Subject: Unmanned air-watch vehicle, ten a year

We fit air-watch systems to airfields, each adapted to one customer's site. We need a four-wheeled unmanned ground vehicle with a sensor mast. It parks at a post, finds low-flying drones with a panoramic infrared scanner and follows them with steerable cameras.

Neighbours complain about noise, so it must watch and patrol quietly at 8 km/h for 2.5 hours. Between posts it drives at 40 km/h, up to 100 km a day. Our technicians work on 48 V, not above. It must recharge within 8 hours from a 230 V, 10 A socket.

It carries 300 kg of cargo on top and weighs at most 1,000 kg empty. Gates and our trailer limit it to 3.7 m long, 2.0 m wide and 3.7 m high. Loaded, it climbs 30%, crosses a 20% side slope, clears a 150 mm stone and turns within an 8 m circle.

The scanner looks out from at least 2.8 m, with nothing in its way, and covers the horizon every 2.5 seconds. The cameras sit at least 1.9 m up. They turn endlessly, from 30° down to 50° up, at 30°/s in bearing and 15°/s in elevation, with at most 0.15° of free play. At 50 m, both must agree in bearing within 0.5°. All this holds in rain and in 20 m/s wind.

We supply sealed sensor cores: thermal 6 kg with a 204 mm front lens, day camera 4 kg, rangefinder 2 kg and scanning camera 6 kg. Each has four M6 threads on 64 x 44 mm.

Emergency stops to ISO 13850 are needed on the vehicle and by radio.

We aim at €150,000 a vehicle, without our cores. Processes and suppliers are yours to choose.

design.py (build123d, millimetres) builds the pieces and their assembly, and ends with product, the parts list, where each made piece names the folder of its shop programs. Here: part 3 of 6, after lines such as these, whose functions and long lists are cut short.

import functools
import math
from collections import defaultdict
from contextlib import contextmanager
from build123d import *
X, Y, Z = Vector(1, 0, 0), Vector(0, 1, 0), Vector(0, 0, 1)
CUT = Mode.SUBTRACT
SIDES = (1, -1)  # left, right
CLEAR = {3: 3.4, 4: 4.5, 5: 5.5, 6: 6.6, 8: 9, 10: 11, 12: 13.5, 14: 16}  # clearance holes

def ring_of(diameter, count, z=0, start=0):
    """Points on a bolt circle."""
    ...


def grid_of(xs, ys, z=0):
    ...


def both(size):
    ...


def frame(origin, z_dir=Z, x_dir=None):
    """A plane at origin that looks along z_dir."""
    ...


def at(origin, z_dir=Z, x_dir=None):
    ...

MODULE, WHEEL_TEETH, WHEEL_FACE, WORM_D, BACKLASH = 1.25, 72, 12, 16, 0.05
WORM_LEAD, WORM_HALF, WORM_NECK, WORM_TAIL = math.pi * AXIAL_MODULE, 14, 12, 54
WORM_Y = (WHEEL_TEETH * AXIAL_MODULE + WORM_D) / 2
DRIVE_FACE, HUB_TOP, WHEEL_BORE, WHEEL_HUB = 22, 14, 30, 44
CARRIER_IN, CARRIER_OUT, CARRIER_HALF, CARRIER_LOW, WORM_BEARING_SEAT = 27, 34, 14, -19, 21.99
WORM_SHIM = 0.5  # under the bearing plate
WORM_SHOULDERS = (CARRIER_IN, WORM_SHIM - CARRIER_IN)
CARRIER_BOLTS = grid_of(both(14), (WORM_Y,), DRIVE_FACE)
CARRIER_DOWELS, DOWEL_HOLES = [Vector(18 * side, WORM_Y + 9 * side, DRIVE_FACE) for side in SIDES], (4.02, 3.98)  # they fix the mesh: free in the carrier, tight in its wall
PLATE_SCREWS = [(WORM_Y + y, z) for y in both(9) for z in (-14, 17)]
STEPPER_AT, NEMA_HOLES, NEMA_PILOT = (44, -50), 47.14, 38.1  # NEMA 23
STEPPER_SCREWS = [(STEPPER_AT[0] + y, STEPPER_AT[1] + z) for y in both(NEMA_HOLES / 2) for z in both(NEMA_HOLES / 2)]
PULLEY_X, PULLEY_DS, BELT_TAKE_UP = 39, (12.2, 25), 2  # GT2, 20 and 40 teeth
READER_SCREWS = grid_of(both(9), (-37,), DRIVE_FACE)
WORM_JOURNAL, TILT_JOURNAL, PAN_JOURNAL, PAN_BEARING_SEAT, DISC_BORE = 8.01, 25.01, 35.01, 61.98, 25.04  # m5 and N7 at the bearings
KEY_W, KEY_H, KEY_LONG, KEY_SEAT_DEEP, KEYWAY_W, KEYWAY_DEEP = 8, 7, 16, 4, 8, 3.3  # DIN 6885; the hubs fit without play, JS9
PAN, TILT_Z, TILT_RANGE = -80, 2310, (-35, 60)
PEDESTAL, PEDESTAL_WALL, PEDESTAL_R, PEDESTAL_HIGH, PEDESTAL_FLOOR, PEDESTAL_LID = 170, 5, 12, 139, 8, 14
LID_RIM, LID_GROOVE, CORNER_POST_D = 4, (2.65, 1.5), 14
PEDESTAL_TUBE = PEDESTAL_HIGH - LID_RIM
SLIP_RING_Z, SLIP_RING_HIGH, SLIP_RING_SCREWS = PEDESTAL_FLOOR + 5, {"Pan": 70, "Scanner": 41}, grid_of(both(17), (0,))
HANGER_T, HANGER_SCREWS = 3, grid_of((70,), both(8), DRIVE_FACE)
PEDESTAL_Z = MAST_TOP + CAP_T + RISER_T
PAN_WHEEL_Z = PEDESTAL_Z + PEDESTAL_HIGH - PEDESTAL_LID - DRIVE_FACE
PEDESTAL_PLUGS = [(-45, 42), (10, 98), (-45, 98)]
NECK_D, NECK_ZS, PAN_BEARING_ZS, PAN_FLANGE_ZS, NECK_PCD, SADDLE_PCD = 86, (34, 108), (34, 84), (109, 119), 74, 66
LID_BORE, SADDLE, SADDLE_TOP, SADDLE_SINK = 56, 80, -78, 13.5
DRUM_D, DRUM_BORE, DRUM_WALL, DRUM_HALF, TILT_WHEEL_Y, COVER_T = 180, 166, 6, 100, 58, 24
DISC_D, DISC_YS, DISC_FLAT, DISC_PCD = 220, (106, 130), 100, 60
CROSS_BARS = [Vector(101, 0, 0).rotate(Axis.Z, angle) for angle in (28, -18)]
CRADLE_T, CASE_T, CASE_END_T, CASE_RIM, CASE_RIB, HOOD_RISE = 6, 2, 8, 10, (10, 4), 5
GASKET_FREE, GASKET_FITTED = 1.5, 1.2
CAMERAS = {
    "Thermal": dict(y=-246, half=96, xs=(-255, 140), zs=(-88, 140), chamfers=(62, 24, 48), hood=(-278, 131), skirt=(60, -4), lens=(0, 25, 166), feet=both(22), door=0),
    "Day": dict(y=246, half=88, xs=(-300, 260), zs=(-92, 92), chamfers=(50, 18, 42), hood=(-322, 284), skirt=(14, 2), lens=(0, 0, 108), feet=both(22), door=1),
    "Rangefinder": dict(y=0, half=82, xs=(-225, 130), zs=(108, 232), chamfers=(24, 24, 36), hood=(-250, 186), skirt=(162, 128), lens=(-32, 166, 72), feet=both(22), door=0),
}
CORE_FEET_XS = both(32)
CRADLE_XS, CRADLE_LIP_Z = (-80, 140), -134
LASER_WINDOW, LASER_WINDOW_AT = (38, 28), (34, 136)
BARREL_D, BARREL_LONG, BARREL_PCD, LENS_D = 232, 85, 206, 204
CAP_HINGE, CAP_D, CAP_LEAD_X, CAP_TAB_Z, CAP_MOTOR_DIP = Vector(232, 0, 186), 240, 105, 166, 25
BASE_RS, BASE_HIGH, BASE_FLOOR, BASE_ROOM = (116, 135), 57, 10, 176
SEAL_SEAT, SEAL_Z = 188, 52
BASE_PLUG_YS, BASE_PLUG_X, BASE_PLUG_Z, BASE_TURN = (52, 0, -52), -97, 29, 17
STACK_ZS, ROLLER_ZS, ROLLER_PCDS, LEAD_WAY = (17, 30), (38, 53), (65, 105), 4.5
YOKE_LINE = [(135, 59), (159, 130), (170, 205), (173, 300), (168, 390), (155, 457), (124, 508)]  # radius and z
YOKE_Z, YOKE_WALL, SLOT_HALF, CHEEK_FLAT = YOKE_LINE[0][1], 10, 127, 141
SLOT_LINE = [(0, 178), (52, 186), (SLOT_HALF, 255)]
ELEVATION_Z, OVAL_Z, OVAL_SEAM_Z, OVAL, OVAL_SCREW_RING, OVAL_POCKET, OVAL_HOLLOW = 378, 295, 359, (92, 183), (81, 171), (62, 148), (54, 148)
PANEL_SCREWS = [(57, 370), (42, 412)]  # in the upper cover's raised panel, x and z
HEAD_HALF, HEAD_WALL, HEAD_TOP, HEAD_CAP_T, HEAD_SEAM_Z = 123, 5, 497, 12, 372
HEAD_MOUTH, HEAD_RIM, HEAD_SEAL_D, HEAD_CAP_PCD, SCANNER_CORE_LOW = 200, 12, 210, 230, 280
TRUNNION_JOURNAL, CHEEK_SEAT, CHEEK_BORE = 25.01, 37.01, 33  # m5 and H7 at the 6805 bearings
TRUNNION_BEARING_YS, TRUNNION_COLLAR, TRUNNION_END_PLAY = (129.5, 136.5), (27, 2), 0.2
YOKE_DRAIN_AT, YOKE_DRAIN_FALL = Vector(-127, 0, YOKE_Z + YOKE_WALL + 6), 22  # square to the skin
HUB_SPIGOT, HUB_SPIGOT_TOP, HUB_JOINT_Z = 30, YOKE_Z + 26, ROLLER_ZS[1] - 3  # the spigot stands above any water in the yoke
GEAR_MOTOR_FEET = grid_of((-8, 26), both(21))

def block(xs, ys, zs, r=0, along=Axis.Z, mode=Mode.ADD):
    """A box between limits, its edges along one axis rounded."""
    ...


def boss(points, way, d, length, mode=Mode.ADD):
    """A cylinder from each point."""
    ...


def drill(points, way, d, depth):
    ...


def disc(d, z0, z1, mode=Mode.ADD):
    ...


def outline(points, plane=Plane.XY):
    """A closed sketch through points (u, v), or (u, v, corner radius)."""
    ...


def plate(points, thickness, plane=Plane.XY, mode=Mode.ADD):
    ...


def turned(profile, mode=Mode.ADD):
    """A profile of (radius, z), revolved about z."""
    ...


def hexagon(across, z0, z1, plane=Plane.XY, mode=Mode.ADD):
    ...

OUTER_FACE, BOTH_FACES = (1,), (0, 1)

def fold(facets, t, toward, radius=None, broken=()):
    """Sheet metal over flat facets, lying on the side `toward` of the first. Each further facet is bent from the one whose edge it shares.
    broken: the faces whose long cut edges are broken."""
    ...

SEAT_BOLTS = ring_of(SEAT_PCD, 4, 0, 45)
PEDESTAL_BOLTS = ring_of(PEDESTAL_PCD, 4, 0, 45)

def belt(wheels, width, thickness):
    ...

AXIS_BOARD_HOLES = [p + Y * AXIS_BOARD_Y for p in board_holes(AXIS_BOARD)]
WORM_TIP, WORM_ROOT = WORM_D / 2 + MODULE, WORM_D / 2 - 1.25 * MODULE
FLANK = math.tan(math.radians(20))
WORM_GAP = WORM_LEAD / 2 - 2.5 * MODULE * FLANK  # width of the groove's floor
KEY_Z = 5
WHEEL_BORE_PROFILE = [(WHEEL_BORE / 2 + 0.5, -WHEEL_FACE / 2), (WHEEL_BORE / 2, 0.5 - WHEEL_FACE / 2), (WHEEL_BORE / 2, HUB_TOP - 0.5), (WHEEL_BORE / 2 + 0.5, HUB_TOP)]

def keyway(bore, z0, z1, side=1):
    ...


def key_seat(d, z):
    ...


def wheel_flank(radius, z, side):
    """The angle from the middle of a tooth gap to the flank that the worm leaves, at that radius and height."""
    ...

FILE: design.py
def make_worm_wheel():
    """Throated: its teeth wrap round the worm and touch it along lines."""
    with BuildPart() as wheel:
        for z in (WHEEL_FACE * k / 4 for k in range(-2, 3)):
            root, throat = (WORM_Y - math.sqrt((WORM_D / 2 + depth * MODULE) ** 2 - z**2) for depth in (1.25, -1))
            tip = min(throat, WORM_Y - WORM_D / 2 + 1.4 * MODULE)
            radii = (root, (root + tip) / 2, tip)
            gap = [(r, wheel_flank(r, z, -1)) for r in radii[::-1]] + [(r, wheel_flank(r, z, 1)) for r in radii]
            with BuildSketch(Plane.XY.offset(z)):
                Polygon(*[Vector(r, 0).rotate(Axis.Z, 360 * (k + 0.5) / WHEEL_TEETH + angle) for k in range(WHEEL_TEETH) for r, angle in gap], align=None)
        loft()
        disc(WHEEL_HUB, 0, HUB_TOP)
        revolve(outline([(0, -WHEEL_FACE / 2), *WHEEL_BORE_PROFILE, (0, HUB_TOP)], Plane.XZ), Axis.Z, mode=CUT)
        keyway(WHEEL_BORE, -WHEEL_FACE, HUB_TOP)
    return wheel.part


WORM_PROFILE = [(0, -CARRIER_OUT), (3.5, -CARRIER_OUT), (WORM_JOURNAL / 2, 0.5 - CARRIER_OUT), (WORM_JOURNAL / 2, WORM_SHOULDERS[1]), (WORM_NECK / 2, WORM_SHOULDERS[1]), (WORM_NECK / 2, -WORM_HALF - 3), (WORM_TIP, -WORM_HALF),
                (WORM_TIP, WORM_HALF), (WORM_NECK / 2, WORM_HALF + 3), (WORM_NECK / 2, WORM_SHOULDERS[0]), (WORM_JOURNAL / 2, WORM_SHOULDERS[0]), (WORM_JOURNAL / 2, WORM_TAIL - 0.5), (3.5, WORM_TAIL), (0, WORM_TAIL)]


def make_worm():
    mouth = WORM_GAP / 2 + (WORM_TIP + 0.2 - WORM_ROOT) * FLANK
    with BuildPart() as groove:
        with BuildLine() as turn:
            Helix(WORM_LEAD, WORM_LEAD, WORM_D / 2)
        sweep(outline([(WORM_ROOT, -WORM_GAP / 2), (WORM_TIP + 0.2, -mouth), (WORM_TIP + 0.2, mouth), (WORM_ROOT, WORM_GAP / 2)], Plane.XZ), turn.line, is_frenet=True)
    with BuildPart() as worm:
        revolve(outline(WORM_PROFILE, Plane.YZ), Axis.Z)
        for k in range(-5, 5):
            with Locations((0, 0, k * WORM_LEAD)):
                add(groove.part, mode=CUT)
    return worm.part


def make_worm_carrier():
    with BuildPart() as carrier:
        plate([(-CARRIER_OUT, CARRIER_LOW), (-CARRIER_IN, CARRIER_LOW), (-CARRIER_IN, 12, 5.5), (CARRIER_IN, 12, 5.5), (CARRIER_IN, CARRIER_LOW), (CARRIER_OUT, CARRIER_LOW), (CARRIER_OUT, DRIVE_FACE), (-CARRIER_OUT, DRIVE_FACE)],
              2 * CARRIER_HALF, Plane.XZ.offset(-WORM_Y - CARRIER_HALF))
        drill([(-CARRIER_OUT, WORM_Y, 0)], X, WORM_BEARING_SEAT, 2 * CARRIER_OUT)
        for side in SIDES:
            drill([(side * CARRIER_OUT, y, z) for y, z in PLATE_SCREWS], X * -side, 4, 11)
        drill(CARRIER_BOLTS, -Z, 5, 10)
        drill(CARRIER_DOWELS, -Z, DOWEL_HOLES[0], 10)
    return carrier.part


def make_motor_plate():
    y, z = STEPPER_AT
    with BuildPart() as motor_plate:
        plate([(y - 29, z - 30, 3), (y + 29, z - 30, 3), (y + 29, z + 30, 3), (WORM_Y + CARRIER_HALF, z + 36, 3), (WORM_Y + CARRIER_HALF, DRIVE_FACE - 0.5, 2), (WORM_Y - CARRIER_HALF, DRIVE_FACE - 0.5, 2),
               (WORM_Y - CARRIER_HALF, z + 32, 6), (y - 29, z + 30, 3)], 3, Plane.YZ.offset(CARRIER_OUT))
        drill([(CARRIER_OUT, *p) for p in PLATE_SCREWS], X, CLEAR[4], 3)
        with BuildSketch(Plane.YZ.offset(CARRIER_OUT)) as slots:  # the motor slides to tension the belt
            with Locations(*STEPPER_SCREWS):
                SlotCenterToCenter(BELT_TAKE_UP, CLEAR[4], rotation=90)
            with Locations(STEPPER_AT):
                SlotCenterToCenter(BELT_TAKE_UP, NEMA_PILOT + 0.4, rotation=90)
        extrude(slots.sketch, 3, mode=CUT)
        drill([(CARRIER_OUT, WORM_Y, 0)], X, 18, 3)
    return motor_plate.part


def make_bearing_plate():
    with BuildPart() as cap:
        block((-CARRIER_OUT - 3, -CARRIER_OUT), (WORM_Y - CARRIER_HALF, WORM_Y + CARRIER_HALF), (CARRIER_LOW, DRIVE_FACE - 0.5), 2, Axis.X)
        drill([(-CARRIER_OUT, *p) for p in PLATE_SCREWS], -X, CLEAR[4], 3)
        drill([(-CARRIER_OUT, WORM_Y, 0)], -X, 18, 3)
    return cap.part


def make_worm_shim():
    """Peeled until the bearing plate leaves the worm 0.025 of end float."""
    return ring(16, 21.9, 0, WORM_SHIM)


def make_stepper_stator():
    with BuildPart() as motor:
        block(both(28.2), both(28.2), (-56, 0), 4)
        disc(NEMA_PILOT, 0, 1.6)
        disc(38.4, -48, -8, CUT)
        disc(6.45, -54, 2, CUT)
        drill(grid_of(both(NEMA_HOLES / 2), both(NEMA_HOLES / 2)), -Z, 4, 9)
    return motor.part


def make_stepper_rotor():
    with BuildPart() as rotor:
        disc(38, -47.9, -8.1)
        disc(6.35, -53, 20)
    return rotor.part


def toothed_pulley(d, bore):
    with BuildPart() as pulley:
        turned([(bore / 2, 0), (d / 2 + 1.8, 0), (d / 2 + 1.8, 1), (d / 2, 1), (d / 2, 8), (d / 2 + 1.8, 8), (d / 2 + 1.8, 9), (7.5, 9), (7.5, 15), (bore / 2, 15)])
        for way in (X, Y):
            drill([(0, 0, 12)], way, 3, 8)
    return pulley.part


def make_motor_pulley():
    return toothed_pulley(PULLEY_DS[0], 6.37)


def make_worm_pulley():
    return toothed_pulley(PULLEY_DS[1], 8.02)


def make_toothed_belt():
    return belt([(WORM_Y, 0, PULLEY_DS[1] / 2), (*STEPPER_AT, PULLEY_DS[0] / 2)], 6, 1)


def make_key():
    with BuildPart() as key:
        with BuildSketch():
            SlotOverall(KEY_LONG, KEY_W)
        extrude(amount=KEY_H)
    return key.part


def make_lock_nut():
    """KM6."""
    with BuildPart() as nut:
        turned([(15, 0), (22.5, 0), (22.5, 5), (19, 7), (15, 7)])
        with PolarLocations(22.5, 4):
            Box(4, 5, 14, mode=CUT)
    return nut.part


def make_encoder_ring():
    return ring(44.1, 60, WHEEL_FACE / 2, WHEEL_FACE / 2 + 2)


def make_encoder_reader():
    with BuildPart() as reader:
        block(both(13), (-42, -24), (DRIVE_FACE - 4, DRIVE_FACE), 3)
        block(both(5), (-40, -24), (WHEEL_FACE / 2 + 2.4, DRIVE_FACE))
        drill(READER_SCREWS, -Z, CLEAR[3], 4)
    return reader.part


def slip_ring(high):
    with BuildPart() as case:
        block(both(22), both(12), (0, 3), 8)
        disc(22, 0, high)
        disc(12.1, 4, high, CUT)
        drill(SLIP_RING_SCREWS, Z, CLEAR[3], 3)
    return case.part


def slip_ring_rotor(high):
    return ring(8, 12, 4.1, high + 14)


def make_drive_sleeve():
    """Turns a slip ring's rotor from the hollow shaft, and gives where the two are out of line."""
    return ring(11.8, 16.2, 0, 10)


def make_slip_ring_hanger():
    """Hangs the pan slip ring from the lid, so that it comes out with the shaft."""
    low = PEDESTAL_Z + SLIP_RING_Z - PAN_WHEEL_Z
    lines = [[Vector(x, y, z) for y in both(14)] for x, z in ((-24, low), (51, low), (51, DRIVE_FACE), (77, DRIVE_FACE))]
    with BuildPart() as hanger:
        fold([a + b[::-1] for a, b in zip(lines, lines[1:])], HANGER_T, -Z)
        drill([p + Z * low for p in SLIP_RING_SCREWS], -Z, 3, HANGER_T)
        drill(HANGER_SCREWS, -Z, CLEAR[4], HANGER_T)
    return hanger.part


def make_pan_slip_ring():
    return slip_ring(SLIP_RING_HIGH["Pan"])


def make_pan_slip_ring_rotor():
    return slip_ring_rotor(SLIP_RING_HIGH["Pan"])


def make_scanner_slip_ring():
    return slip_ring(SLIP_RING_HIGH["Scanner"])


def make_scanner_slip_ring_rotor():
    return slip_ring_rotor(SLIP_RING_HIGH["Scanner"])


def make_connector():
    """A panel socket, M16 x 1.5, with its plug on."""
    with BuildPart() as connector:
        turned([(4.5, -8), (8, -8), (8, 0), (12, 0), (12, 4), (10, 4), (10, 9), (14, 9), (14, 24), (11, 26), (11, 42), (7, 56), (4.5, 56)])
        drill(ring_of(29, 12, 9), Z, 3, 17)
    return connector.part


def make_capped_socket():
    with BuildPart() as socket:
        turned([(0, -8), (8, -8), (8, 0), (12, 0), (12, 4), (10, 4), (10, 6), (13, 6), (13, 16, 2), (0, 16)])
        drill(ring_of(27, 12, 6), Z, 3, 10)
    return socket.part


def make_desiccator():
    with BuildPart() as cartridge:
        disc(14, -40, 0)
        disc(16, -8, 0)
        hexagon(22, 0, 7)
        disc(12, 6, 7, CUT)
    return cartridge.part


# ---------------------------------------------------------------- pedestal and drum

PEDESTAL_IN = PEDESTAL / 2 - PEDESTAL_WALL
PEDESTAL_SPIGOT = PEDESTAL_IN - 0.2  # lid and floor, with play for the extruded bore
LID_SCREWS = grid_of(*[both(PEDESTAL_IN - CORNER_POST_D / 2 - 0.1)] * 2)
CORNER_POST_LONG = PEDESTAL_HIGH - PEDESTAL_LID - PEDESTAL_FLOOR - 0.1  # the lid's rim seats first
LID_SEAL = (PEDESTAL - PEDESTAL_WALL, PEDESTAL_R - PEDESTAL_WALL / 2)  # the middle line of its groove: width and corner radius
COVER_Y = TILT_WHEEL_Y + DRIVE_FACE
DRUM_SCREWS = [(way * (DRUM_D / 2) + Y * y, way) for y in both(COVER_Y + 10) for way in (X.rotate(Axis.Y, 45 + 90 * k) for k in range(4))]
PORT_ANGLE, PORT_FACE, PORT_FACE_D = 32, DRUM_D / 2 - 1.2, 26
DRUM_PORT = -X.rotate(Axis.Y, -PORT_ANGLE)
SADDLE_Z = PAN_WHEEL_Z + PAN_FLANGE_ZS[1] - TILT_Z
SADDLE_SCREWS = ring_of(SADDLE_PCD, 4, SADDLE_Z, 45)


def make_pedestal():
    with BuildPart() as pedestal:
        block(both(PEDESTAL / 2), both(PEDESTAL / 2), (0, PEDESTAL_TUBE), PEDESTAL_R)
        block(both(PEDESTAL_IN), both(PEDESTAL_IN), (0, PEDESTAL_TUBE), PEDESTAL_R - PEDESTAL_WALL, mode=CUT)
        drill([(-PEDESTAL / 2, y, z) for y, z in PEDESTAL_PLUGS], X, 16, PEDESTAL_WALL)
    return pedestal.part


def make_corner_post():
    with BuildPart() as post:
        disc(CORNER_POST_D, 0, CORNER_POST_LONG)
        drill([Z * CORNER_POST_LONG], -Z, 5, 14)
    return post.part


def make_lid_seal():
    wide, r = LID_SEAL
    with BuildPart() as seal:
        with BuildSketch(mode=Mode.PRIVATE) as groove:
            RectangleRounded(wide, wide, r)
        path = groove.face().outer_wire()
        with BuildSketch(frame(path @ 0, path % 0)):
            Circle(O_RING_CORD / 2)
        sweep(path=path)
    return seal.part


def make_pedestal_floor():
    with BuildPart() as floor:
        block(both(PEDESTAL_SPIGOT), both(PEDESTAL_SPIGOT), (0, PEDESTAL_FLOOR), PEDESTAL_R - PEDESTAL_WALL)
        drill(PEDESTAL_BOLTS, Z, 6, PEDESTAL_FLOOR)
        drill(AXIS_BOARD_HOLES, Z, 3, PEDESTAL_FLOOR)
    return floor.part


def drive_holes(thickness):
    """What the worm carrier and the encoder's reader need in the wall that bears them."""
    drill(CARRIER_BOLTS, Z, CLEAR[5], thickness)
    drill([p + Z * 8 for p in CARRIER_BOLTS], Z, 10, thickness)
    drill(CARRIER_DOWELS, Z, DOWEL_HOLES[1], thickness)
    drill(READER_SCREWS, Z, 3, 8)


def make_pedestal_lid():
    top = DRIVE_FACE + PEDESTAL_LID
    with BuildPart() as lid:
        block(both(PEDESTAL_SPIGOT), both(PEDESTAL_SPIGOT), (DRIVE_FACE, top), PEDESTAL_R - PEDESTAL_WALL)
        block(both(PEDESTAL / 2), both(PEDESTAL / 2), (top - LID_RIM, top), PEDESTAL_R)
        disc(NECK_D + 0.1, NECK_ZS[0], top, CUT)
        disc(LID_BORE, DRIVE_FACE, top, CUT)
        drill(ring_of(NECK_PCD, 4, DRIVE_FACE, 45), Z, CLEAR[5], PEDESTAL_LID)
        drive_holes(PEDESTAL_LID)
        drill([p + Z * DRIVE_FACE for p in LID_SCREWS], Z, CLEAR[5], PEDESTAL_LID)
        drill([p + Z * (DRIVE_FACE + 8) for p in LID_SCREWS], Z, 10, PEDESTAL_LID)
        drill(HANGER_SCREWS, Z, 4, 9)
        with BuildSketch(Plane.XY.offset(top - LID_RIM)):
            for grow, mode in ((LID_GROOVE[0], Mode.ADD), (-LID_GROOVE[0], CUT)):
                RectangleRounded(LID_SEAL[0] + grow, LID_SEAL[0] + grow, LID_SEAL[1] + grow / 2, mode=mode)
        extrude(amount=LID_GROOVE[1], mode=CUT)
    return lid.part


NECK_PROFILE = [(31.5, NECK_ZS[0]), (NECK_D / 2 - 0.5, NECK_ZS[0]), (NECK_D / 2, NECK_ZS[0] + 0.5), (NECK_D / 2, NECK_ZS[1] - 1), (NECK_D / 2 - 1, NECK_ZS[1]), (26.5, NECK_ZS[1]), (26, NECK_ZS[1] - 0.5),
                (26, PAN_BEARING_ZS[1] + 14), (PAN_BEARING_SEAT / 2, PAN_BEARING_ZS[1] + 14), (PAN_BEARING_SEAT / 2, NECK_ZS[0] + 0.5)]


def make_neck():
    with BuildPart() as neck:
        turned(NECK_PROFILE)
        drill(ring_of(NECK_PCD, 4, NECK_ZS[0], 45), Z, 5, 13)
    return neck.part


def make_neck_spacer():
    return ring(55, 61.9, PAN_BEARING_ZS[0] + 14, PAN_BEARING_ZS[1])


def make_bearing_spacer():
    """Between the inner rings: the lock nut's force passes through it, and not through the balls."""
    return ring(35.2, 43, PAN_BEARING_ZS[0] + 14, PAN_BEARING_ZS[1])


def make_wheel_spacer():
    return ring(35.2, 43, HUB_TOP, PAN_BEARING_ZS[0])


THREAD_END, THREAD_RELIEF = -16, (-7, -4)
WHEEL_SEAT_PROFILE = [(14, THREAD_END), (15, THREAD_END + 1), (15, THREAD_RELIEF[0]), (13.8, THREAD_RELIEF[0]), (13.8, THREAD_RELIEF[1]), (14.99, THREAD_RELIEF[1])]
PAN_SHAFT_PROFILE = [(8, THREAD_END + 0.5), (8.5, THREAD_END), *WHEEL_SEAT_PROFILE, (14.99, 18), (17, 18), (PAN_JOURNAL / 2, 19), (PAN_JOURNAL / 2, PAN_BEARING_ZS[1] + 14), (20, PAN_BEARING_ZS[1] + 14), (20, PAN_FLANGE_ZS[0]), (NECK_D / 2, PAN_FLANGE_ZS[0]),
                     (NECK_D / 2, PAN_FLANGE_ZS[1]), (12.45, PAN_FLANGE_ZS[1]), (12.45, PAN_FLANGE_ZS[1] + 3.5), (12, PAN_FLANGE_ZS[1] + 4), (8, PAN_FLANGE_ZS[1] + 4)]


def make_pan_shaft():
    with BuildPart() as shaft:
        turned(PAN_SHAFT_PROFILE)
        key_seat(WHEEL_BORE, KEY_Z)
        with Locations(*[at(point, -Z) for point in ring_of(SADDLE_PCD, 4, PAN_FLANGE_ZS[0], 45)]):
            CounterSinkHole(CLEAR[6] / 2, SADDLE_SINK / 2, counter_sink_angle=90)
    return shaft.part


TILT_ENDS = [y - TILT_WHEEL_Y for y in both(DISC_YS[1])]

TILT_KEY_ZS = [y - TILT_WHEEL_Y for y in both(sum(DISC_YS) / 2)]
TILT_SHAFT_PROFILE = [(0, TILT_ENDS[0]), (12, TILT_ENDS[0]), (TILT_JOURNAL / 2, TILT_ENDS[0] + 1), (TILT_JOURNAL / 2, -COVER_Y - TILT_WHEEL_Y + 0.3), (14, -COVER_Y - TILT_WHEEL_Y + 0.3), *WHEEL_SEAT_PROFILE,
                      (14.99, HUB_TOP), (18, HUB_TOP), (18, DRIVE_FACE - 2), (16, DRIVE_FACE), (TILT_JOURNAL / 2, DRIVE_FACE), (TILT_JOURNAL / 2, TILT_ENDS[1] - 1), (12, TILT_ENDS[1]), (0, TILT_ENDS[1])]


def make_tilt_shaft():
    with BuildPart() as shaft:
        turned(TILT_SHAFT_PROFILE)
        key_seat(WHEEL_BORE, KEY_Z)
        for z, end, way in zip(TILT_KEY_ZS, TILT_ENDS, (Z, -Z)):
            key_seat(25, z)
            drill([(0, 0, end)], way, 8, 20)
    return shaft.part


def make_saddle():
    with BuildPart() as saddle:
        block(both(SADDLE / 2), both(SADDLE / 2), (SADDLE_Z, SADDLE_TOP))
        drill([(0, -DRUM_HALF, 0)], Y, DRUM_D, 2 * DRUM_HALF)
        disc(25, SADDLE_Z, 0, CUT)
        drill(SADDLE_SCREWS, Z, CLEAR[6], 30)
    return saddle.part


DRUM_SEAT = DRUM_D / 2 - DRUM_WALL  # the O-ring's; the bore is 1 wider at the screw holes, so that the ring passes them untouched
DRUM_END = [(DRUM_D / 2, DRUM_HALF), (DRUM_SEAT + 1.5, DRUM_HALF), (DRUM_SEAT + 1, DRUM_HALF - 1), (DRUM_SEAT + 1, COVER_Y + 7), (DRUM_SEAT, COVER_Y + 4.8), (DRUM_SEAT, COVER_Y - 2), (DRUM_BORE / 2, COVER_Y - 4)]
DRUM_PROFILE = DRUM_END + [(r, -y) for r, y in DRUM_END[::-1]]


def make_drum():
    with BuildPart() as drum:
        revolve(outline(DRUM_PROFILE), Axis.Y)
        for point, way in DRUM_SCREWS:
            drill([point], -way, CLEAR[5], 8)
        drill([(0, 0, 0)], -Z, 25, DRUM_D)
        drill(SADDLE_SCREWS, Z, 6, 30)
        drill([(0, 0, 0)], DRUM_PORT, 16, DRUM_D)
        drill([DRUM_PORT * PORT_FACE], DRUM_PORT, PORT_FACE_D, DRUM_WALL)  # spot face for the socket's seal
    return drum.part


COVER_RIM, COVER_TOP, COVER_SPIGOT = DRUM_HALF - TILT_WHEEL_Y, DRIVE_FACE + COVER_T, DRUM_SEAT - 0.05
O_RING_D, O_RING_CORD, O_RING_ZS = 165, 2, (DRIVE_FACE + 2, DRIVE_FACE + 4.65)  # inboard of the screws
O_RING_GROOVE = [(COVER_SPIGOT, O_RING_ZS[0]), (O_RING_D / 2, O_RING_ZS[0]), (O_RING_D / 2, O_RING_ZS[1]), (COVER_SPIGOT, O_RING_ZS[1])]
COVER_PROFILE = [(26.5, DRIVE_FACE), (COVER_SPIGOT - 1, DRIVE_FACE), (COVER_SPIGOT, DRIVE_FACE + 1), *O_RING_GROOVE,
                 (COVER_SPIGOT, DRIVE_FACE + 6.2), (COVER_SPIGOT + 1, DRIVE_FACE + 7.2), (COVER_SPIGOT + 1, COVER_RIM), (DRUM_D / 2 - 1, COVER_RIM), (DRUM_D / 2 - 1, COVER_TOP - 1), (DRUM_D / 2 - 2, COVER_TOP),
                 (20.5, COVER_TOP), (20, COVER_TOP - 0.5), (20, DRIVE_FACE + 15), (25.99, DRIVE_FACE + 15), (25.99, DRIVE_FACE + 0.5)]


def make_cover_seal():
    with BuildPart() as seal:
        Torus((O_RING_D + O_RING_CORD) / 2, O_RING_CORD / 2)
    return seal.part


def drum_cover():
    turned(COVER_PROFILE)
    for point in ring_of(DRUM_D, 4, DRIVE_FACE + 10, 45):
        drill([point], (-point.X, -point.Y, 0), 5, 21)


def make_drive_cover():
    with BuildPart() as cover:
        drum_cover()
        drive_holes(COVER_T)
    return cover.part


def make_board_cover():
    with BuildPart() as cover:
        drum_cover()
        drill([p + Z * DRIVE_FACE for p in AXIS_BOARD_HOLES], Z, 3, 10)
    return cover.part


def make_tilt_disc():
    """Drawn flat, y up."""
    thick = DISC_YS[1] - DISC_YS[0]
    with BuildPart() as side:
        disc(DISC_D, 0, thick)
        split(bisect_by=frame((0, DISC_FLAT, 0), Y), keep=Keep.BOTTOM)
        Hole(DISC_BORE / 2)
        keyway(25, 0, thick, -1)
        drill(CROSS_BARS, Z, CLEAR[6], thick)
        drill(ring_of(DISC_PCD, 4, 0, 45), Z, 6, thick)
        drill(grid_of(both(25), (DISC_FLAT,), thick / 2), -Y, 6, 16)
    return side.part


def make_cross_bar():
    with BuildPart() as bar:
        disc(16, *both(DISC_YS[0]))
        for side in SIDES:
            drill([(0, 0, side * DISC_YS[0])], Z * -side, 6, 17)
    return bar.part


def make_bridge():
    with BuildPart() as bridge:
        block(both(45), both(DISC_YS[1]), (DISC_FLAT, DISC_FLAT + CRADLE_T), 6)
        drill(grid_of(both(25), both(sum(DISC_YS) / 2), DISC_FLAT) + grid_of(CORE_FEET_XS, CAMERAS["Rangefinder"]["feet"], DISC_FLAT), Z, CLEAR[6], CRADLE_T)
    return bridge.part


def cradle(camera):
    side, low = math.copysign(1, camera["y"]), camera["zs"][0] - CASE_T
    y, (x0, x1) = side * (DISC_YS[1] + CRADLE_T), CRADLE_XS
    heel, toe = ([Vector(x0, v, low), Vector(x1, v, low)] for v in (y, camera["y"] + side * 55))
    with BuildPart() as shelf:
        fold([heel + toe[::-1], heel + [(x1, y, low + 30), (70, y, low + 42), (42, y, 45), (-42, y, 45), (x0, y, low + 40)], toe + [(p.X, p.Y, CRADLE_LIP_Z) for p in toe[::-1]]], CRADLE_T, -Z, 9)
        drill([Plane.XZ.offset(-y).from_local_coords(p) for p in ring_of(DISC_PCD, 4, 0, 45)], Y * -side, CLEAR[6], CRADLE_T)
        drill([(0, y, 0)], Y * -side, CLEAR[8], CRADLE_T)
        drill([p + Y * camera["y"] for p in grid_of(CORE_FEET_XS, camera["feet"], low)], -Z, CLEAR[6], CRADLE_T)
    return shelf.part


def make_thermal_cradle():
    return cradle(CAMERAS["Thermal"])


def make_day_cradle():
    return cradle(CAMERAS["Day"])


# ---------------------------------------------------------------- camera housings


def case_section(camera, end, inset=0):
    """The inside of a housing at its rear (0) or front (1): floor, bilge, eave and ridge of the left half, y and z."""
    half, low, high = camera["half"] - inset, camera["zs"][0] + inset, camera["zs"][1] - inset
    bilge, roof = (camera["chamfers"][k] - inset * (2 - math.sqrt(2)) for k in (end, 2))
    return [(half - bilge, low), (half, low + bilge), (half, high - roof), (half - roof, high)]


def case_outline(left, r):
    return [(y, z, r) for y, z in left] + [(-y, z, r) for y, z in left[::-1]]


def case_end(camera, end):
    """Where tub and roof end: short of the door and its gasket."""
    return camera["xs"][end] + (end == camera["door"]) * SIDES[end] * (CASE_END_T + GASKET_FITTED)


def door_screws(camera):
    end = camera["door"]
    return [Vector(camera["xs"][end], side * y, z) for y, z in case_section(camera, end, CASE_RIM / 2) for side in SIDES]


def door_holes(camera, d):
    drill(door_screws(camera), X * SIDES[camera["door"]], d, 3 * CASE_END_T)


def hood_screws(camera):
    return [Vector(x, 0, case_section(camera, 0)[2][1] - 18) for x in (camera["xs"][0] + 40, camera["xs"][1] - 38)]


def camera_tub(camera):
    lines = [[Vector(case_end(camera, end), side * case_section(camera, end)[k][0], case_section(camera, end)[k][1]) for end in (0, 1)] for side, k in ((1, 2), (1, 1), (1, 0), (-1, 0), (-1, 1), (-1, 2))]
    with BuildPart() as tub:
        fold([a + b[::-1] for a, b in zip(lines, lines[1:])], CASE_T, Y, broken=OUTER_FACE)
        drill([p - Y * 120 for p in hood_screws(camera)], Y, 5.4, 240)
        drill(grid_of(CORE_FEET_XS, camera["feet"], camera["zs"][0]), -Z, CLEAR[6], CASE_T)
    return tub.part


def camera_roof(camera):
    eave, ridge = case_section(camera, 0)[2:]
    lines = [[Vector(case_end(camera, end), side * y, z) for end in (0, 1)] for side, (y, z) in ((1, eave), (1, ridge), (-1, ridge), (-1, eave))]
    with BuildPart() as roof:
        fold([a + b[::-1] for a, b in zip(lines, lines[1:])], CASE_T, Z, broken=OUTER_FACE)
        if camera is CAMERAS["Thermal"]:
            drill([CAP_LEAD], Z, 10, CASE_T)
            block([camera["xs"][1] + x for x in both(CASE_END_T + 0.5)], both(22.5), (CAP_LEAD.Z, CAP_LEAD.Z + CASE_T), 1, mode=CUT)  # round the front's tab
    return roof.part


def camera_hood(camera, broken):
    """The sunshield, with air between it and the roof."""
    (half, eave), (ridge, high) = ((y, z + HOOD_RISE) for y, z in case_section(camera, 0)[2:])
    left = [[(x, half + CASE_T, z) for x, z in zip(camera["hood"], camera["skirt"])], [(x, half + CASE_T, eave + 2) for x in camera["hood"]], [(x, ridge + 4, high) for x in camera["hood"]]]
    lines = left + [[(x, -y, z) for x, y, z in line] for line in left[::-1]]
    with BuildPart() as hood:
        fold([a + b[::-1] for a, b in zip(lines, lines[1:])], CASE_T, Y, broken=broken)
        drill([p - Y * 120 for p in hood_screws(camera)], Y, 5, 240)
        if camera is CAMERAS["Thermal"]:
            drill([CAP_LEAD + Z * HOOD_RISE], Z, 10, CASE_T)
    return hood.part


def welded_end(camera, end):
    """The plate that is welded into a housing; its outer face lies at the tub's end."""
    left = case_section(camera, end)
    lift = 0.9 * end  # the bilges rise toward the rear
    left[0], left[1] = (left[0][0] - lift, left[0][1]), (left[1][0], left[1][1] + lift)
    plate(case_outline(left, 4), CASE_END_T, Plane.YZ.offset(case_end(camera, end) - end * CASE_END_T))


def door_opening(camera):
    plate(case_outline(case_section(camera, camera["door"], CASE_RIM), 6), camera["xs"][1] - camera["xs"][0], Plane.YZ.offset(camera["xs"][0]), CUT)


def end_plate(camera, end):
    """Closes a housing: the door lies over its end, the other plate in it."""
    if end == camera["door"]:
        plate(case_outline(case_section(camera, end, -CASE_T), 5), CASE_END_T, Plane.YZ.offset(camera["xs"][end] - end * CASE_END_T))
        door_holes(camera, CLEAR[4])
    else:
        welded_end(camera, end)


def camera_frame(camera):
    with BuildPart() as rim:
        welded_end(camera, camera["door"])
        door_opening(camera)
        door_holes(camera, 4)
    return rim.part


def camera_gasket(camera):
    end = camera["door"]
    with BuildPart() as gasket:
        plate(case_outline(case_section(camera, end, -CASE_T), 5), GASKET_FREE, Plane.YZ.offset(case_end(camera, end) - (1 - end) * GASKET_FREE))
        door_opening(camera)
        door_holes(camera, CLEAR[4])
    return gasket.part


def back_ports(camera):
    """The places of socket and desiccator."""
    return [Vector(camera["xs"][0], 0, sum(camera["zs"]) / 2 + z) for z in (-20, 25)]


def camera_back(camera):
    with BuildPart() as back:
        end_plate(camera, 0)
        drill(back_ports(camera), X, 16, CASE_END_T)
    return back.part


def rib_line(camera):
    """Along the housing's side, just over its bilge."""
    return [Vector(case_end(camera, end) + SIDES[end] * 2, 0, case_section(camera, end)[1][1] + CASE_RIB[0]) for end in (0, 1)]


def camera_rib(camera):
    rear, front = rib_line(camera)
    with BuildPart() as rib:
        Box(*CASE_RIB, round((front - rear).length))
    return rib.part


def make_thermal_rib():
    return camera_rib(CAMERAS["Thermal"])


def make_day_rib():
    return camera_rib(CAMERAS["Day"])


def camera_front(camera):
    y, z, d = camera["lens"]
    with BuildPart() as front:
        end_plate(camera, 1)
        drill([(camera["xs"][1], y, z)], -X, d, CASE_END_T)
    return front.part


def make_thermal_tub():
    return camera_tub(CAMERAS["Thermal"])


def make_thermal_hood(broken=BOTH_FACES):
    return camera_hood(CAMERAS["Thermal"], broken)


def make_thermal_back():
    return camera_back(CAMERAS["Thermal"])


def make_day_tub():
    return camera_tub(CAMERAS["Day"])


def make_day_hood(broken=BOTH_FACES):
    return camera_hood(CAMERAS["Day"], broken)


def make_day_back():
    return camera_back(CAMERAS["Day"])


def make_rangefinder_tub():
    return camera_tub(CAMERAS["Rangefinder"])


def make_rangefinder_hood(broken=BOTH_FACES):
    return camera_hood(CAMERAS["Rangefinder"], broken)


def make_rangefinder_back():
    return camera_back(CAMERAS["Rangefinder"])


def make_thermal_roof():
    return camera_roof(CAMERAS["Thermal"])


def make_thermal_frame():
    return camera_frame(CAMERAS["Thermal"])


def make_thermal_gasket():
    return camera_gasket(CAMERAS["Thermal"])


def make_day_roof():
    return camera_roof(CAMERAS["Day"])


def make_day_frame():
    return camera_frame(CAMERAS["Day"])


def make_day_gasket():
    return camera_gasket(CAMERAS["Day"])


def make_rangefinder_roof():
    return camera_roof(CAMERAS["Rangefinder"])


def make_rangefinder_frame():
    return camera_frame(CAMERAS["Rangefinder"])


def make_rangefinder_gasket():
    return camera_gasket(CAMERAS["Rangefinder"])


THERMAL_FACE = frame((CAMERAS["Thermal"]["xs"][1], *CAMERAS["Thermal"]["lens"][:2]), X)
CAP_MOTOR = frame(CAP_HINGE - Y * 22, -Y, -X.rotate(Axis.Y, -CAP_MOTOR_DIP))  # its tail dips under the folded cap
CAP_LEAD = Vector(CAP_LEAD_X, CAP_MOTOR.origin.Y - 15, CAMERAS["Thermal"]["zs"][1])
CAP_BRACKET_SCREWS = [Vector(THERMAL_FACE.origin.X, 4, CAP_TAB_Z + z) for z in both(11)]


def make_thermal_front():
    x = THERMAL_FACE.origin.X
    with BuildPart() as front:
        add(camera_front(CAMERAS["Thermal"]))
        block((x - CASE_END_T, x), both(22), (125, CAP_TAB_Z + 22), 6, Axis.X)
        drill([THERMAL_FACE.from_local_coords(p) for p in ring_of(BARREL_PCD, 4, 0, 45)], -X, CLEAR[6], CASE_END_T)
        drill(CAP_BRACKET_SCREWS, -X, 4, CASE_END_T)
    return front.part


def make_day_front():
    return camera_front(CAMERAS["Day"])


def make_rangefinder_front():
    with BuildPart() as front:
        add(camera_front(CAMERAS["Rangefinder"]))
        block(CAMERAS["Rangefinder"]["xs"], *([middle + v for v in both(size / 2)] for middle, size in zip(LASER_WINDOW_AT, LASER_WINDOW)), 4, Axis.X, CUT)
    return front.part


LENS_SEAT, LENS_BOND, LENS_PLAY, LENS_LAND = 58, 1, 0.3, 2  # a short land centres the lens in a thick, elastic bond line
BARREL_PROFILE = [(92, 0), (BARREL_D / 2 - 5, 0), (BARREL_D / 2 - 5, 20), (BARREL_D / 2, 22), (BARREL_D / 2, BARREL_LONG - 2), (BARREL_D / 2 - 2, BARREL_LONG), (LENS_D / 2 + 7, BARREL_LONG), (LENS_D / 2 + LENS_BOND, LENS_SEAT + 12),
                  (LENS_D / 2 + LENS_BOND, LENS_SEAT + LENS_LAND), (LENS_D / 2 + LENS_PLAY, LENS_SEAT + LENS_LAND), (LENS_D / 2 + LENS_PLAY, LENS_SEAT), (92, LENS_SEAT)]


def make_lens_barrel():
    with BuildPart() as barrel:
        turned(BARREL_PROFILE)
        drill(ring_of(BARREL_PCD, 4, 0, 45), Z, 6, 14)
    return barrel.part


def make_thermal_lens():
    with BuildPart() as lens:
        with BuildSketch(Plane.XZ):
            with BuildLine():
                Polyline((0, 24), (0, 0), (LENS_D / 2, 0), (LENS_D / 2, 10))
                TangentArc((0, 24), (LENS_D / 2, 10), tangent=(1, 0))
            make_face()
        revolve(axis=Axis.Z)
    return lens.part


def pane(opening):
    """A stepped window, bonded in from inside."""
    with BuildPart() as glass:
        disc(opening + 10, -CASE_END_T - 3, -CASE_END_T)
        disc(opening - 0.4, -CASE_END_T, -3)
    return glass.part


def make_day_window():
    return pane(CAMERAS["Day"]["lens"][2])


def make_rangefinder_window():
    return pane(CAMERAS["Rangefinder"]["lens"][2])


def make_laser_window():
    with BuildPart() as glass:
        block(*(both(size / 2 + 4) for size in LASER_WINDOW), (-CASE_END_T - 3, -CASE_END_T), 8)
        block(*(both(size / 2 - 0.2) for size in LASER_WINDOW), (-CASE_END_T, -1), 4)
    return glass.part


def camera_core(camera):
    (x0, x1), low, (y, z, d) = camera["xs"], camera["zs"][0], camera["lens"]
    with BuildPart() as core:
        block((-60, 60), both(32), (low, z), 6)
        block((x0 + 60, 20), both(46), (z - 38, z + 38), 8, Axis.X)
        boss([(0, y, z)], X, 0.7 * d, x1 - 60)
        boss([(x1 - 70, y, z)], X, d - 4, 52)
        drill(grid_of(CORE_FEET_XS, camera["feet"], low), Z, 6, 12)
    return core.part


def make_thermal_core():
    return camera_core(CAMERAS["Thermal"])


def make_day_core():
    return camera_core(CAMERAS["Day"])


def make_rangefinder_core():
    return camera_core(CAMERAS["Rangefinder"])


def make_gear_motor():
    """Its feet stand on z = 0 and its shaft points down."""
    with BuildPart() as motor:
        block((-14, 32), both(16), (4, 26), 4)
        for x in (-8, 26):
            block((x - 4, x + 4), (-25, -13), (0, 5), 2)
            block((x - 4, x + 4), (13, 25), (0, 5), 2)
        boss([(32, 0, 15)], X, 24, 40)
        disc(8.1, 4, 22, CUT)
        drill(GEAR_MOTOR_FEET, Z, CLEAR[3], 5)
    return motor.part


def make_gear_motor_shaft():
    with BuildPart() as shaft:
        disc(8, 2, 21.9)
        hexagon(5, -14, 2)
    return shaft.part


def make_cap_bracket():
    x, y, (z0, z1) = THERMAL_FACE.origin.X + 3, CAP_MOTOR.origin.Y + 3, (CAP_TAB_Z + z for z in both(22))
    heel = [Vector(x, y, z0), Vector(x, y, z1)]
    nose = [(CAP_HINGE.X + dx, y, CAP_HINGE.Z + dz) for dx, dz in ((-37, 13), (2, 30), (24, -17))]
    with BuildPart() as bracket:
        fold([heel + [(x, 14, z1), (x, 14, z0)], heel + [(CAP_HINGE.X - 44, y, z1), *nose, (CAP_HINGE.X - 14, y, z0)]], 3, -X, 3)
        drill(CAP_BRACKET_SCREWS, X, CLEAR[4], 3)
        drill([CAP_MOTOR.from_local_coords(p) for p in GEAR_MOTOR_FEET], Y, 3, 3)
        drill([CAP_MOTOR.origin], Y, 9, 3)
    return bracket.part


def make_lens_cap():
    """Drawn open, about its own middle; shut, its rim lies on the barrel."""
    hinge = Vector(THERMAL_FACE.origin.Z - CAP_HINGE.Z, 0, CAP_HINGE.X - THERMAL_FACE.origin.X - BARREL_LONG - 0.5)
    with BuildPart() as cap:
        turned([(0, 12), (CAP_D / 2 - 14, 12), (CAP_D / 2 - 8, 0), (CAP_D / 2, 0, 2), (CAP_D / 2, 12), (CAP_D / 2 - 6, 18), (0, 18)])
        plate([(hinge.X - 11, hinge.Z - 11, 8), (hinge.X + 11, hinge.Z - 11, 8), (hinge.X + 22, 1), (-CAP_D / 2 + 7, 1), (-CAP_D / 2 + 10, 18), (hinge.X - 11, 18)], 36, Plane.XZ.offset(-18))
        hexagon(12.2, -18, 0, frame(hinge, Y), CUT)
        drill([hinge - Y * 12], Z, CLEAR[3], 40)  # to the hub's set screw
    return cap.part


def make_cap_hub():
    with BuildPart() as hub:
        hexagon(12, 0, 18)
        hexagon(5.05, 0, 18, mode=CUT)
        drill([(0, 0, 6)], Y, 3, 6)
    return hub.part


# ---------------------------------------------------------------- scanner

BASE_PROFILE = [(0, 0), (BASE_RS[0], 0), (BASE_RS[1], BASE_HIGH - 8), (BASE_RS[1], BASE_HIGH), (SEAL_SEAT / 2, BASE_HIGH), (SEAL_SEAT / 2, SEAL_Z), (BASE_ROOM / 2, SEAL_Z), (BASE_ROOM / 2, BASE_FLOOR), (0, BASE_FLOOR)]
RING_SCREWS = ring_of(ROLLER_PCDS[1], 4, 0, 22.5)
SCAN_READER_SCREWS = grid_of((76,), both(12), BASE_FLOOR)
OVAL_SCREWS = [Vector(OVAL_SCREW_RING[0] * p.X, CHEEK_FLAT, OVAL_Z + OVAL_SCREW_RING[1] * p.Y) for p in ring_of(2, 16, 0, 11.25)]
OVAL_SCREWS += [Vector(side * x, CHEEK_FLAT, z) for x, z in PANEL_SCREWS for side in SIDES]
POCKET_Y = SLOT_HALF + YOKE_WALL
ELEVATION_MOTOR = frame((0, POCKET_Y, ELEVATION_Z), Y, -Z)
MOTOR_LEAD_HOLE = Vector(0, POCKET_Y, 205)
ENCODER_FEET = GEAR_MOTOR_FEET[:2]
TRUNNION_BOSS_Y = HEAD_HALF - HEAD_WALL - 2
CHEEK_SEAT_DEEP, CHEEK_LEAD_IN = POCKET_Y - TRUNNION_BEARING_YS[0] + TRUNNION_END_PLAY, POCKET_Y - TRUNNION_BEARING_YS[1]
HEAD_CAP_SCREWS, SCANNER_CORE_FEET = ring_of(HEAD_CAP_PCD, 8, HEAD_TOP, 22.5), grid_of(CORE_FEET_XS, both(22), HEAD_TOP)
HUB_SCREWS, HUB_LEADS = ring_of(42, 4, HUB_JOINT_Z, 22.5), [(3, Vector(-2, 2.5)), (3, Vector(-2, -2.5)), (5, Vector(2.5, 0))]


def plug_recess(y):
    return outline([(y + u, BASE_PLUG_Z + v, 8) for u, v in ((-22, -20), (22, -20), (22, 20), (-22, 20))], Plane.YZ.offset(BASE_PLUG_X))


def make_scanner_base():
    with BuildPart() as base:
        turned(BASE_PROFILE)
        for y in BASE_PLUG_YS:
            extrude(plug_recess(y), BASE_RS[1] + BASE_PLUG_X, dir=-X, mode=CUT)
        drill([(BASE_PLUG_X, y, BASE_PLUG_Z) for y in BASE_PLUG_YS], X, 16, 36)
        drill([p.rotate(Axis.Z, -BASE_TURN) for p in SEAT_BOLTS], Z, 8, 16)
        block(both(6), (-2, 85), (BASE_FLOOR - 5, BASE_FLOOR), 5.5, mode=CUT)  # the slip ring's leads
        drill(RING_SCREWS, Z, CLEAR[5], BASE_FLOOR)
        drill(RING_SCREWS, Z, 10, 5.5)
        drill(SCAN_READER_SCREWS + [p + Z * BASE_FLOOR for p in SLIP_RING_SCREWS], -Z, 3, BASE_FLOOR)
    return base.part


def make_scanner_seal():
    """Its lip runs on the yoke's turned foot."""
    r = SEAL_SEAT / 2
    with BuildPart() as seal:
        turned([(BASE_ROOM / 2, 0), (r + 0.2, 0), (r + 0.2, 5), (r - 2, 5), (r + 2, 7.2), (r + 1, 8), (BASE_ROOM / 2, 4.5)])
    return seal.part


# The motor ring's collar guides the bearing before the magnets reach the stator
MOTOR_RING_PROFILE = [(41, BASE_FLOOR), (64, BASE_FLOOR), (64, ROLLER_ZS[1] + 3), (60.5, ROLLER_ZS[1] + 3), (60.01, ROLLER_ZS[1] + 2), (60.01, ROLLER_ZS[0]), (46, ROLLER_ZS[0]), (42.52, ROLLER_ZS[0] - 2), (42.52, STACK_ZS[0]), (41, STACK_ZS[0])]


def make_motor_ring():
    with BuildPart() as housing:
        turned(MOTOR_RING_PROFILE)
        drill(ring_of(ROLLER_PCDS[1], 8, ROLLER_ZS[0]), -Z, 5, 15)
        drill([p + Z * BASE_FLOOR for p in RING_SCREWS], Z, 5, 16)
        drill([(-64, 0, BASE_FLOOR + 3.5)], X, LEAD_WAY, 25)
    return housing.part


ROTOR_SLEEVE_PROFILE = [(13, STACK_ZS[0] - 1), (25, STACK_ZS[0] - 1), (25.48, STACK_ZS[0] - 0.5), (25.48, STACK_ZS[1] + 2), (27, STACK_ZS[1] + 2), (27.49, STACK_ZS[1] + 2.5), (27.49, HUB_JOINT_Z - 0.5), (27, HUB_JOINT_Z), (13, HUB_JOINT_Z)]
SCANNER_HUB_PROFILE = [(13, HUB_JOINT_Z), (27, HUB_JOINT_Z), (27.49, HUB_JOINT_Z + 0.5), (27.49, ROLLER_ZS[1]), (39, ROLLER_ZS[1]), (39, YOKE_Z), (HUB_SPIGOT / 2 - 0.05, YOKE_Z), (HUB_SPIGOT / 2 - 0.05, HUB_SPIGOT_TOP - 1),
                       (HUB_SPIGOT / 2 - 1, HUB_SPIGOT_TOP), (8.5, HUB_SPIGOT_TOP), (8, HUB_SPIGOT_TOP - 1), (8, ROLLER_ZS[1]), (13, ROLLER_ZS[1])]


def make_rotor_sleeve():
    """Carries the magnets; unscrewed from the hub, it lets the bearing off."""
    with BuildPart() as sleeve:
        turned(ROTOR_SLEEVE_PROFILE)
        drill(HUB_SCREWS, -Z, 4, 13)
    return sleeve.part


def make_scanner_hub():
    with BuildPart() as hub:
        turned(SCANNER_HUB_PROFILE)
        drill(ring_of(ROLLER_PCDS[0], 8, ROLLER_ZS[1]), Z, CLEAR[5], 6)
        drill(HUB_SCREWS, Z, CLEAR[4], 5)
        drill([p + Z * 4.5 for p in HUB_SCREWS], Z, 8, 5)
    return hub.part


def make_hub_plug():
    with BuildPart() as plug:
        turned([(0, -12), (7.5, -12), (8.7, -9), (8.7, 0), (11, 0), (11, 3, 2), (0, 3)])
        for d, point in HUB_LEADS:
            drill([point + Z * 3], -Z, d, 15)
    return plug.part


def make_roller_outer_ring():
    with BuildPart() as outer:
        turned([(42.55, 0), (60, 0), (60, 15), (42.55, 15), (42.55, 10.5), (45.55, 7.5), (42.55, 4.5)])
        drill(ring_of(ROLLER_PCDS[1], 8), Z, CLEAR[5], 15)
        drill(ring_of(ROLLER_PCDS[1], 8, 15), -Z, 9.5, 5.4)
    return outer.part


def make_roller_inner_ring():
    with BuildPart() as inner:
        turned([(27.5, 0), (42.45, 0), (42.45, 4.5), (45.45, 7.5), (42.45, 10.5), (42.45, 15), (27.5, 15)])
        drill(ring_of(ROLLER_PCDS[0], 8), Z, 5, 15)
    return inner.part


FRAMELESS_MOTOR_OD = 85  # stator's outer diameter
FRAMELESS_MOTOR_STACK = 13  # length of the lamination stack
FRAMELESS_MOTOR_LEN = 24.0  # stator's length over both end windings
FRAMELESS_MOTOR_GAP_D = 63  # stator's inner diameter
FRAMELESS_MOTOR_GAP = 0.6  # air gap between rotor and stator
FRAMELESS_MOTOR_BORE = 51  # rotor's bore
FRAMELESS_MOTOR_RIM = 2.2  # bare rim on the stack's end faces, outside the windings
FRAMELESS_MOTOR_SLOTS = 18  # stator slots
FRAMELESS_MOTOR_POLES = 20  # rotor poles


def make_frameless_motor_stack():
    with BuildPart() as stack:
        with Locations((0, 0, FRAMELESS_MOTOR_STACK / 2)):
            Cylinder(FRAMELESS_MOTOR_OD / 2, FRAMELESS_MOTOR_STACK)
            Cylinder(FRAMELESS_MOTOR_GAP_D / 2, FRAMELESS_MOTOR_STACK, mode=Mode.SUBTRACT)
        with Locations((0, 0, FRAMELESS_MOTOR_STACK / 2)):
            with PolarLocations(FRAMELESS_MOTOR_GAP_D / 2, FRAMELESS_MOTOR_SLOTS):
                Box(2.4, 1.2, FRAMELESS_MOTOR_STACK, mode=Mode.SUBTRACT)  # slot mouths between the teeth
    return stack.part


def make_frameless_motor_windings():
    tall = (FRAMELESS_MOTOR_LEN - FRAMELESS_MOTOR_STACK) / 2
    outer, inner = FRAMELESS_MOTOR_OD / 2 - FRAMELESS_MOTOR_RIM, FRAMELESS_MOTOR_GAP_D / 2 + 1.3
    with BuildPart() as windings:
        for z in (-tall / 2, FRAMELESS_MOTOR_STACK + tall / 2):
            with Locations((0, 0, z)):
                Cylinder(outer, tall)
                Cylinder(inner, tall, mode=Mode.SUBTRACT)
        ends = windings.edges().filter_by(GeomType.CIRCLE).group_by(Axis.Z)
        chamfer(ends[0] + ends[-1], tall * 0.3)
        for z in (-tall, FRAMELESS_MOTOR_STACK + tall):
            with Locations((0, 0, z)):
                with PolarLocations((outer + inner) / 2, FRAMELESS_MOTOR_SLOTS):
                    Box(outer - inner + 2, 0.5 + FRAMELESS_MOTOR_OD / 150, tall * 1.5, mode=Mode.SUBTRACT)  # between the coils
    return windings.part


def make_frameless_motor_rotor():
    outer = FRAMELESS_MOTOR_GAP_D / 2 - FRAMELESS_MOTOR_GAP
    with BuildPart() as rotor:
        with Locations((0, 0, FRAMELESS_MOTOR_STACK / 2)):
            Cylinder(outer, FRAMELESS_MOTOR_STACK + 4)  # the magnets stand 2 mm out at each end
            Cylinder(FRAMELESS_MOTOR_BORE / 2, FRAMELESS_MOTOR_STACK + 4, mode=Mode.SUBTRACT)
            with PolarLocations(outer, FRAMELESS_MOTOR_POLES):
                Box((outer - FRAMELESS_MOTOR_BORE / 2) * 1.1, 0.5, FRAMELESS_MOTOR_STACK + 4, mode=Mode.SUBTRACT)  # between the magnets
    return rotor.part


def make_scanner_encoder_ring():
    return ring(140, 164, YOKE_Z - 1.5, YOKE_Z)


def make_scanner_encoder_reader():
    with BuildPart() as reader:
        block((69, 83), both(17), (BASE_FLOOR, BASE_FLOOR + 4), 3)
        block((69, 83), both(7), (BASE_FLOOR, YOKE_Z - 1.9))
        drill(SCAN_READER_SCREWS, Z, CLEAR[3], 4)
    return reader.part


@functools.cache
def barrel(grow=0):
    """The scanner's outer form, or that form grown or shrunk in radius."""
    line = [(r + grow, z) for r, z in YOKE_LINE]
    with BuildPart(mode=Mode.PRIVATE) as form:
        with BuildSketch(Plane.XZ):
            with BuildLine():
                Spline(*line)
                Polyline(line[-1], (0, line[-1][1]), (0, YOKE_Z), line[0])
            make_face()
        revolve(axis=Axis.Z)
    return form.part


@functools.cache
def yoke_room():
    """The slot between the cheeks, and the bowl under it: one sand core."""
    left, under_seat = SLOT_LINE + [(SLOT_HALF, 600)], OVAL_Z - OVAL[1] - YOKE_WALL
    roof = [(y, z - 1.3 * YOKE_WALL) for y, z in SLOT_LINE] + [(SLOT_HALF, under_seat), (160, under_seat), (160, YOKE_Z + YOKE_WALL)]
    whole = lambda half: half + [(-y, z) for y, z in half[:0:-1]]
    with BuildPart(mode=Mode.PRIVATE) as room:
        plate(whole(roof), 600, Plane.YZ.offset(-300))
        add(barrel(-YOKE_WALL), mode=Mode.INTERSECT)
        disc(190, YOKE_Z + 40, 260)
        plate(whole(left), 600, Plane.YZ.offset(-300))
    return room.part


def cheek_pockets():
    """The seat of each oval cover, and the pocket in it with its screw bosses."""
    for side in SIDES:
        for (wide, high), floor in (((OVAL[0] + 1.5, OVAL[1] + 1.5), CHEEK_FLAT), (OVAL_POCKET, POCKET_Y)):
            loft([frame((0, side * (floor + rise), OVAL_Z), Y) * Face(Wire([Edge.make_ellipse(wide + rise / 25, high + rise / 25)])) for rise in (0, 40)], ruled=True, mode=CUT)
        with Locations(*[at((k * x, side * POCKET_Y, z), Y * side) for x, z in PANEL_SCREWS for k in SIDES]):
            Cone(9, 8, CHEEK_FLAT - POCKET_Y, align=(Align.CENTER, Align.CENTER, Align.MIN))


def make_scanner_yoke():
    with BuildPart() as yoke:
        add(barrel())
        add(yoke_room(), mode=CUT)
        cheek_pockets()
        disc(HUB_SPIGOT, YOKE_Z, YOKE_Z + YOKE_WALL, CUT)
        drill(ring_of(ROLLER_PCDS[0], 8, YOKE_Z), Z, CLEAR[5], YOKE_WALL)
        drill([(0, -POCKET_Y, ELEVATION_Z)], Y, CHEEK_BORE, 2 * POCKET_Y)
        with Locations(*[at((0, side * POCKET_Y, ELEVATION_Z), Y * side) for side in SIDES]):
            CounterSinkHole(CHEEK_SEAT / 2, CHEEK_SEAT / 2 + CHEEK_LEAD_IN, CHEEK_SEAT_DEEP, 90)
        for side, feet in zip(SIDES, (GEAR_MOTOR_FEET, ENCODER_FEET)):
            sided = lambda points: [(p.X, side * p.Y, p.Z) for p in points]
            drill(sided(map(ELEVATION_MOTOR.from_local_coords, feet)), Y * -side, 3, YOKE_WALL)
            drill(sided(OVAL_SCREWS), Y * -side, 4, CHEEK_FLAT - SLOT_HALF)
            drill(sided([MOTOR_LEAD_HOLE]), Y * -side, 8, YOKE_WALL)
        drill([YOKE_DRAIN_AT], -X.rotate(Axis.Y, -YOKE_DRAIN_FALL), 8, 2 * YOKE_WALL)  # drains the bowl
    return yoke.part
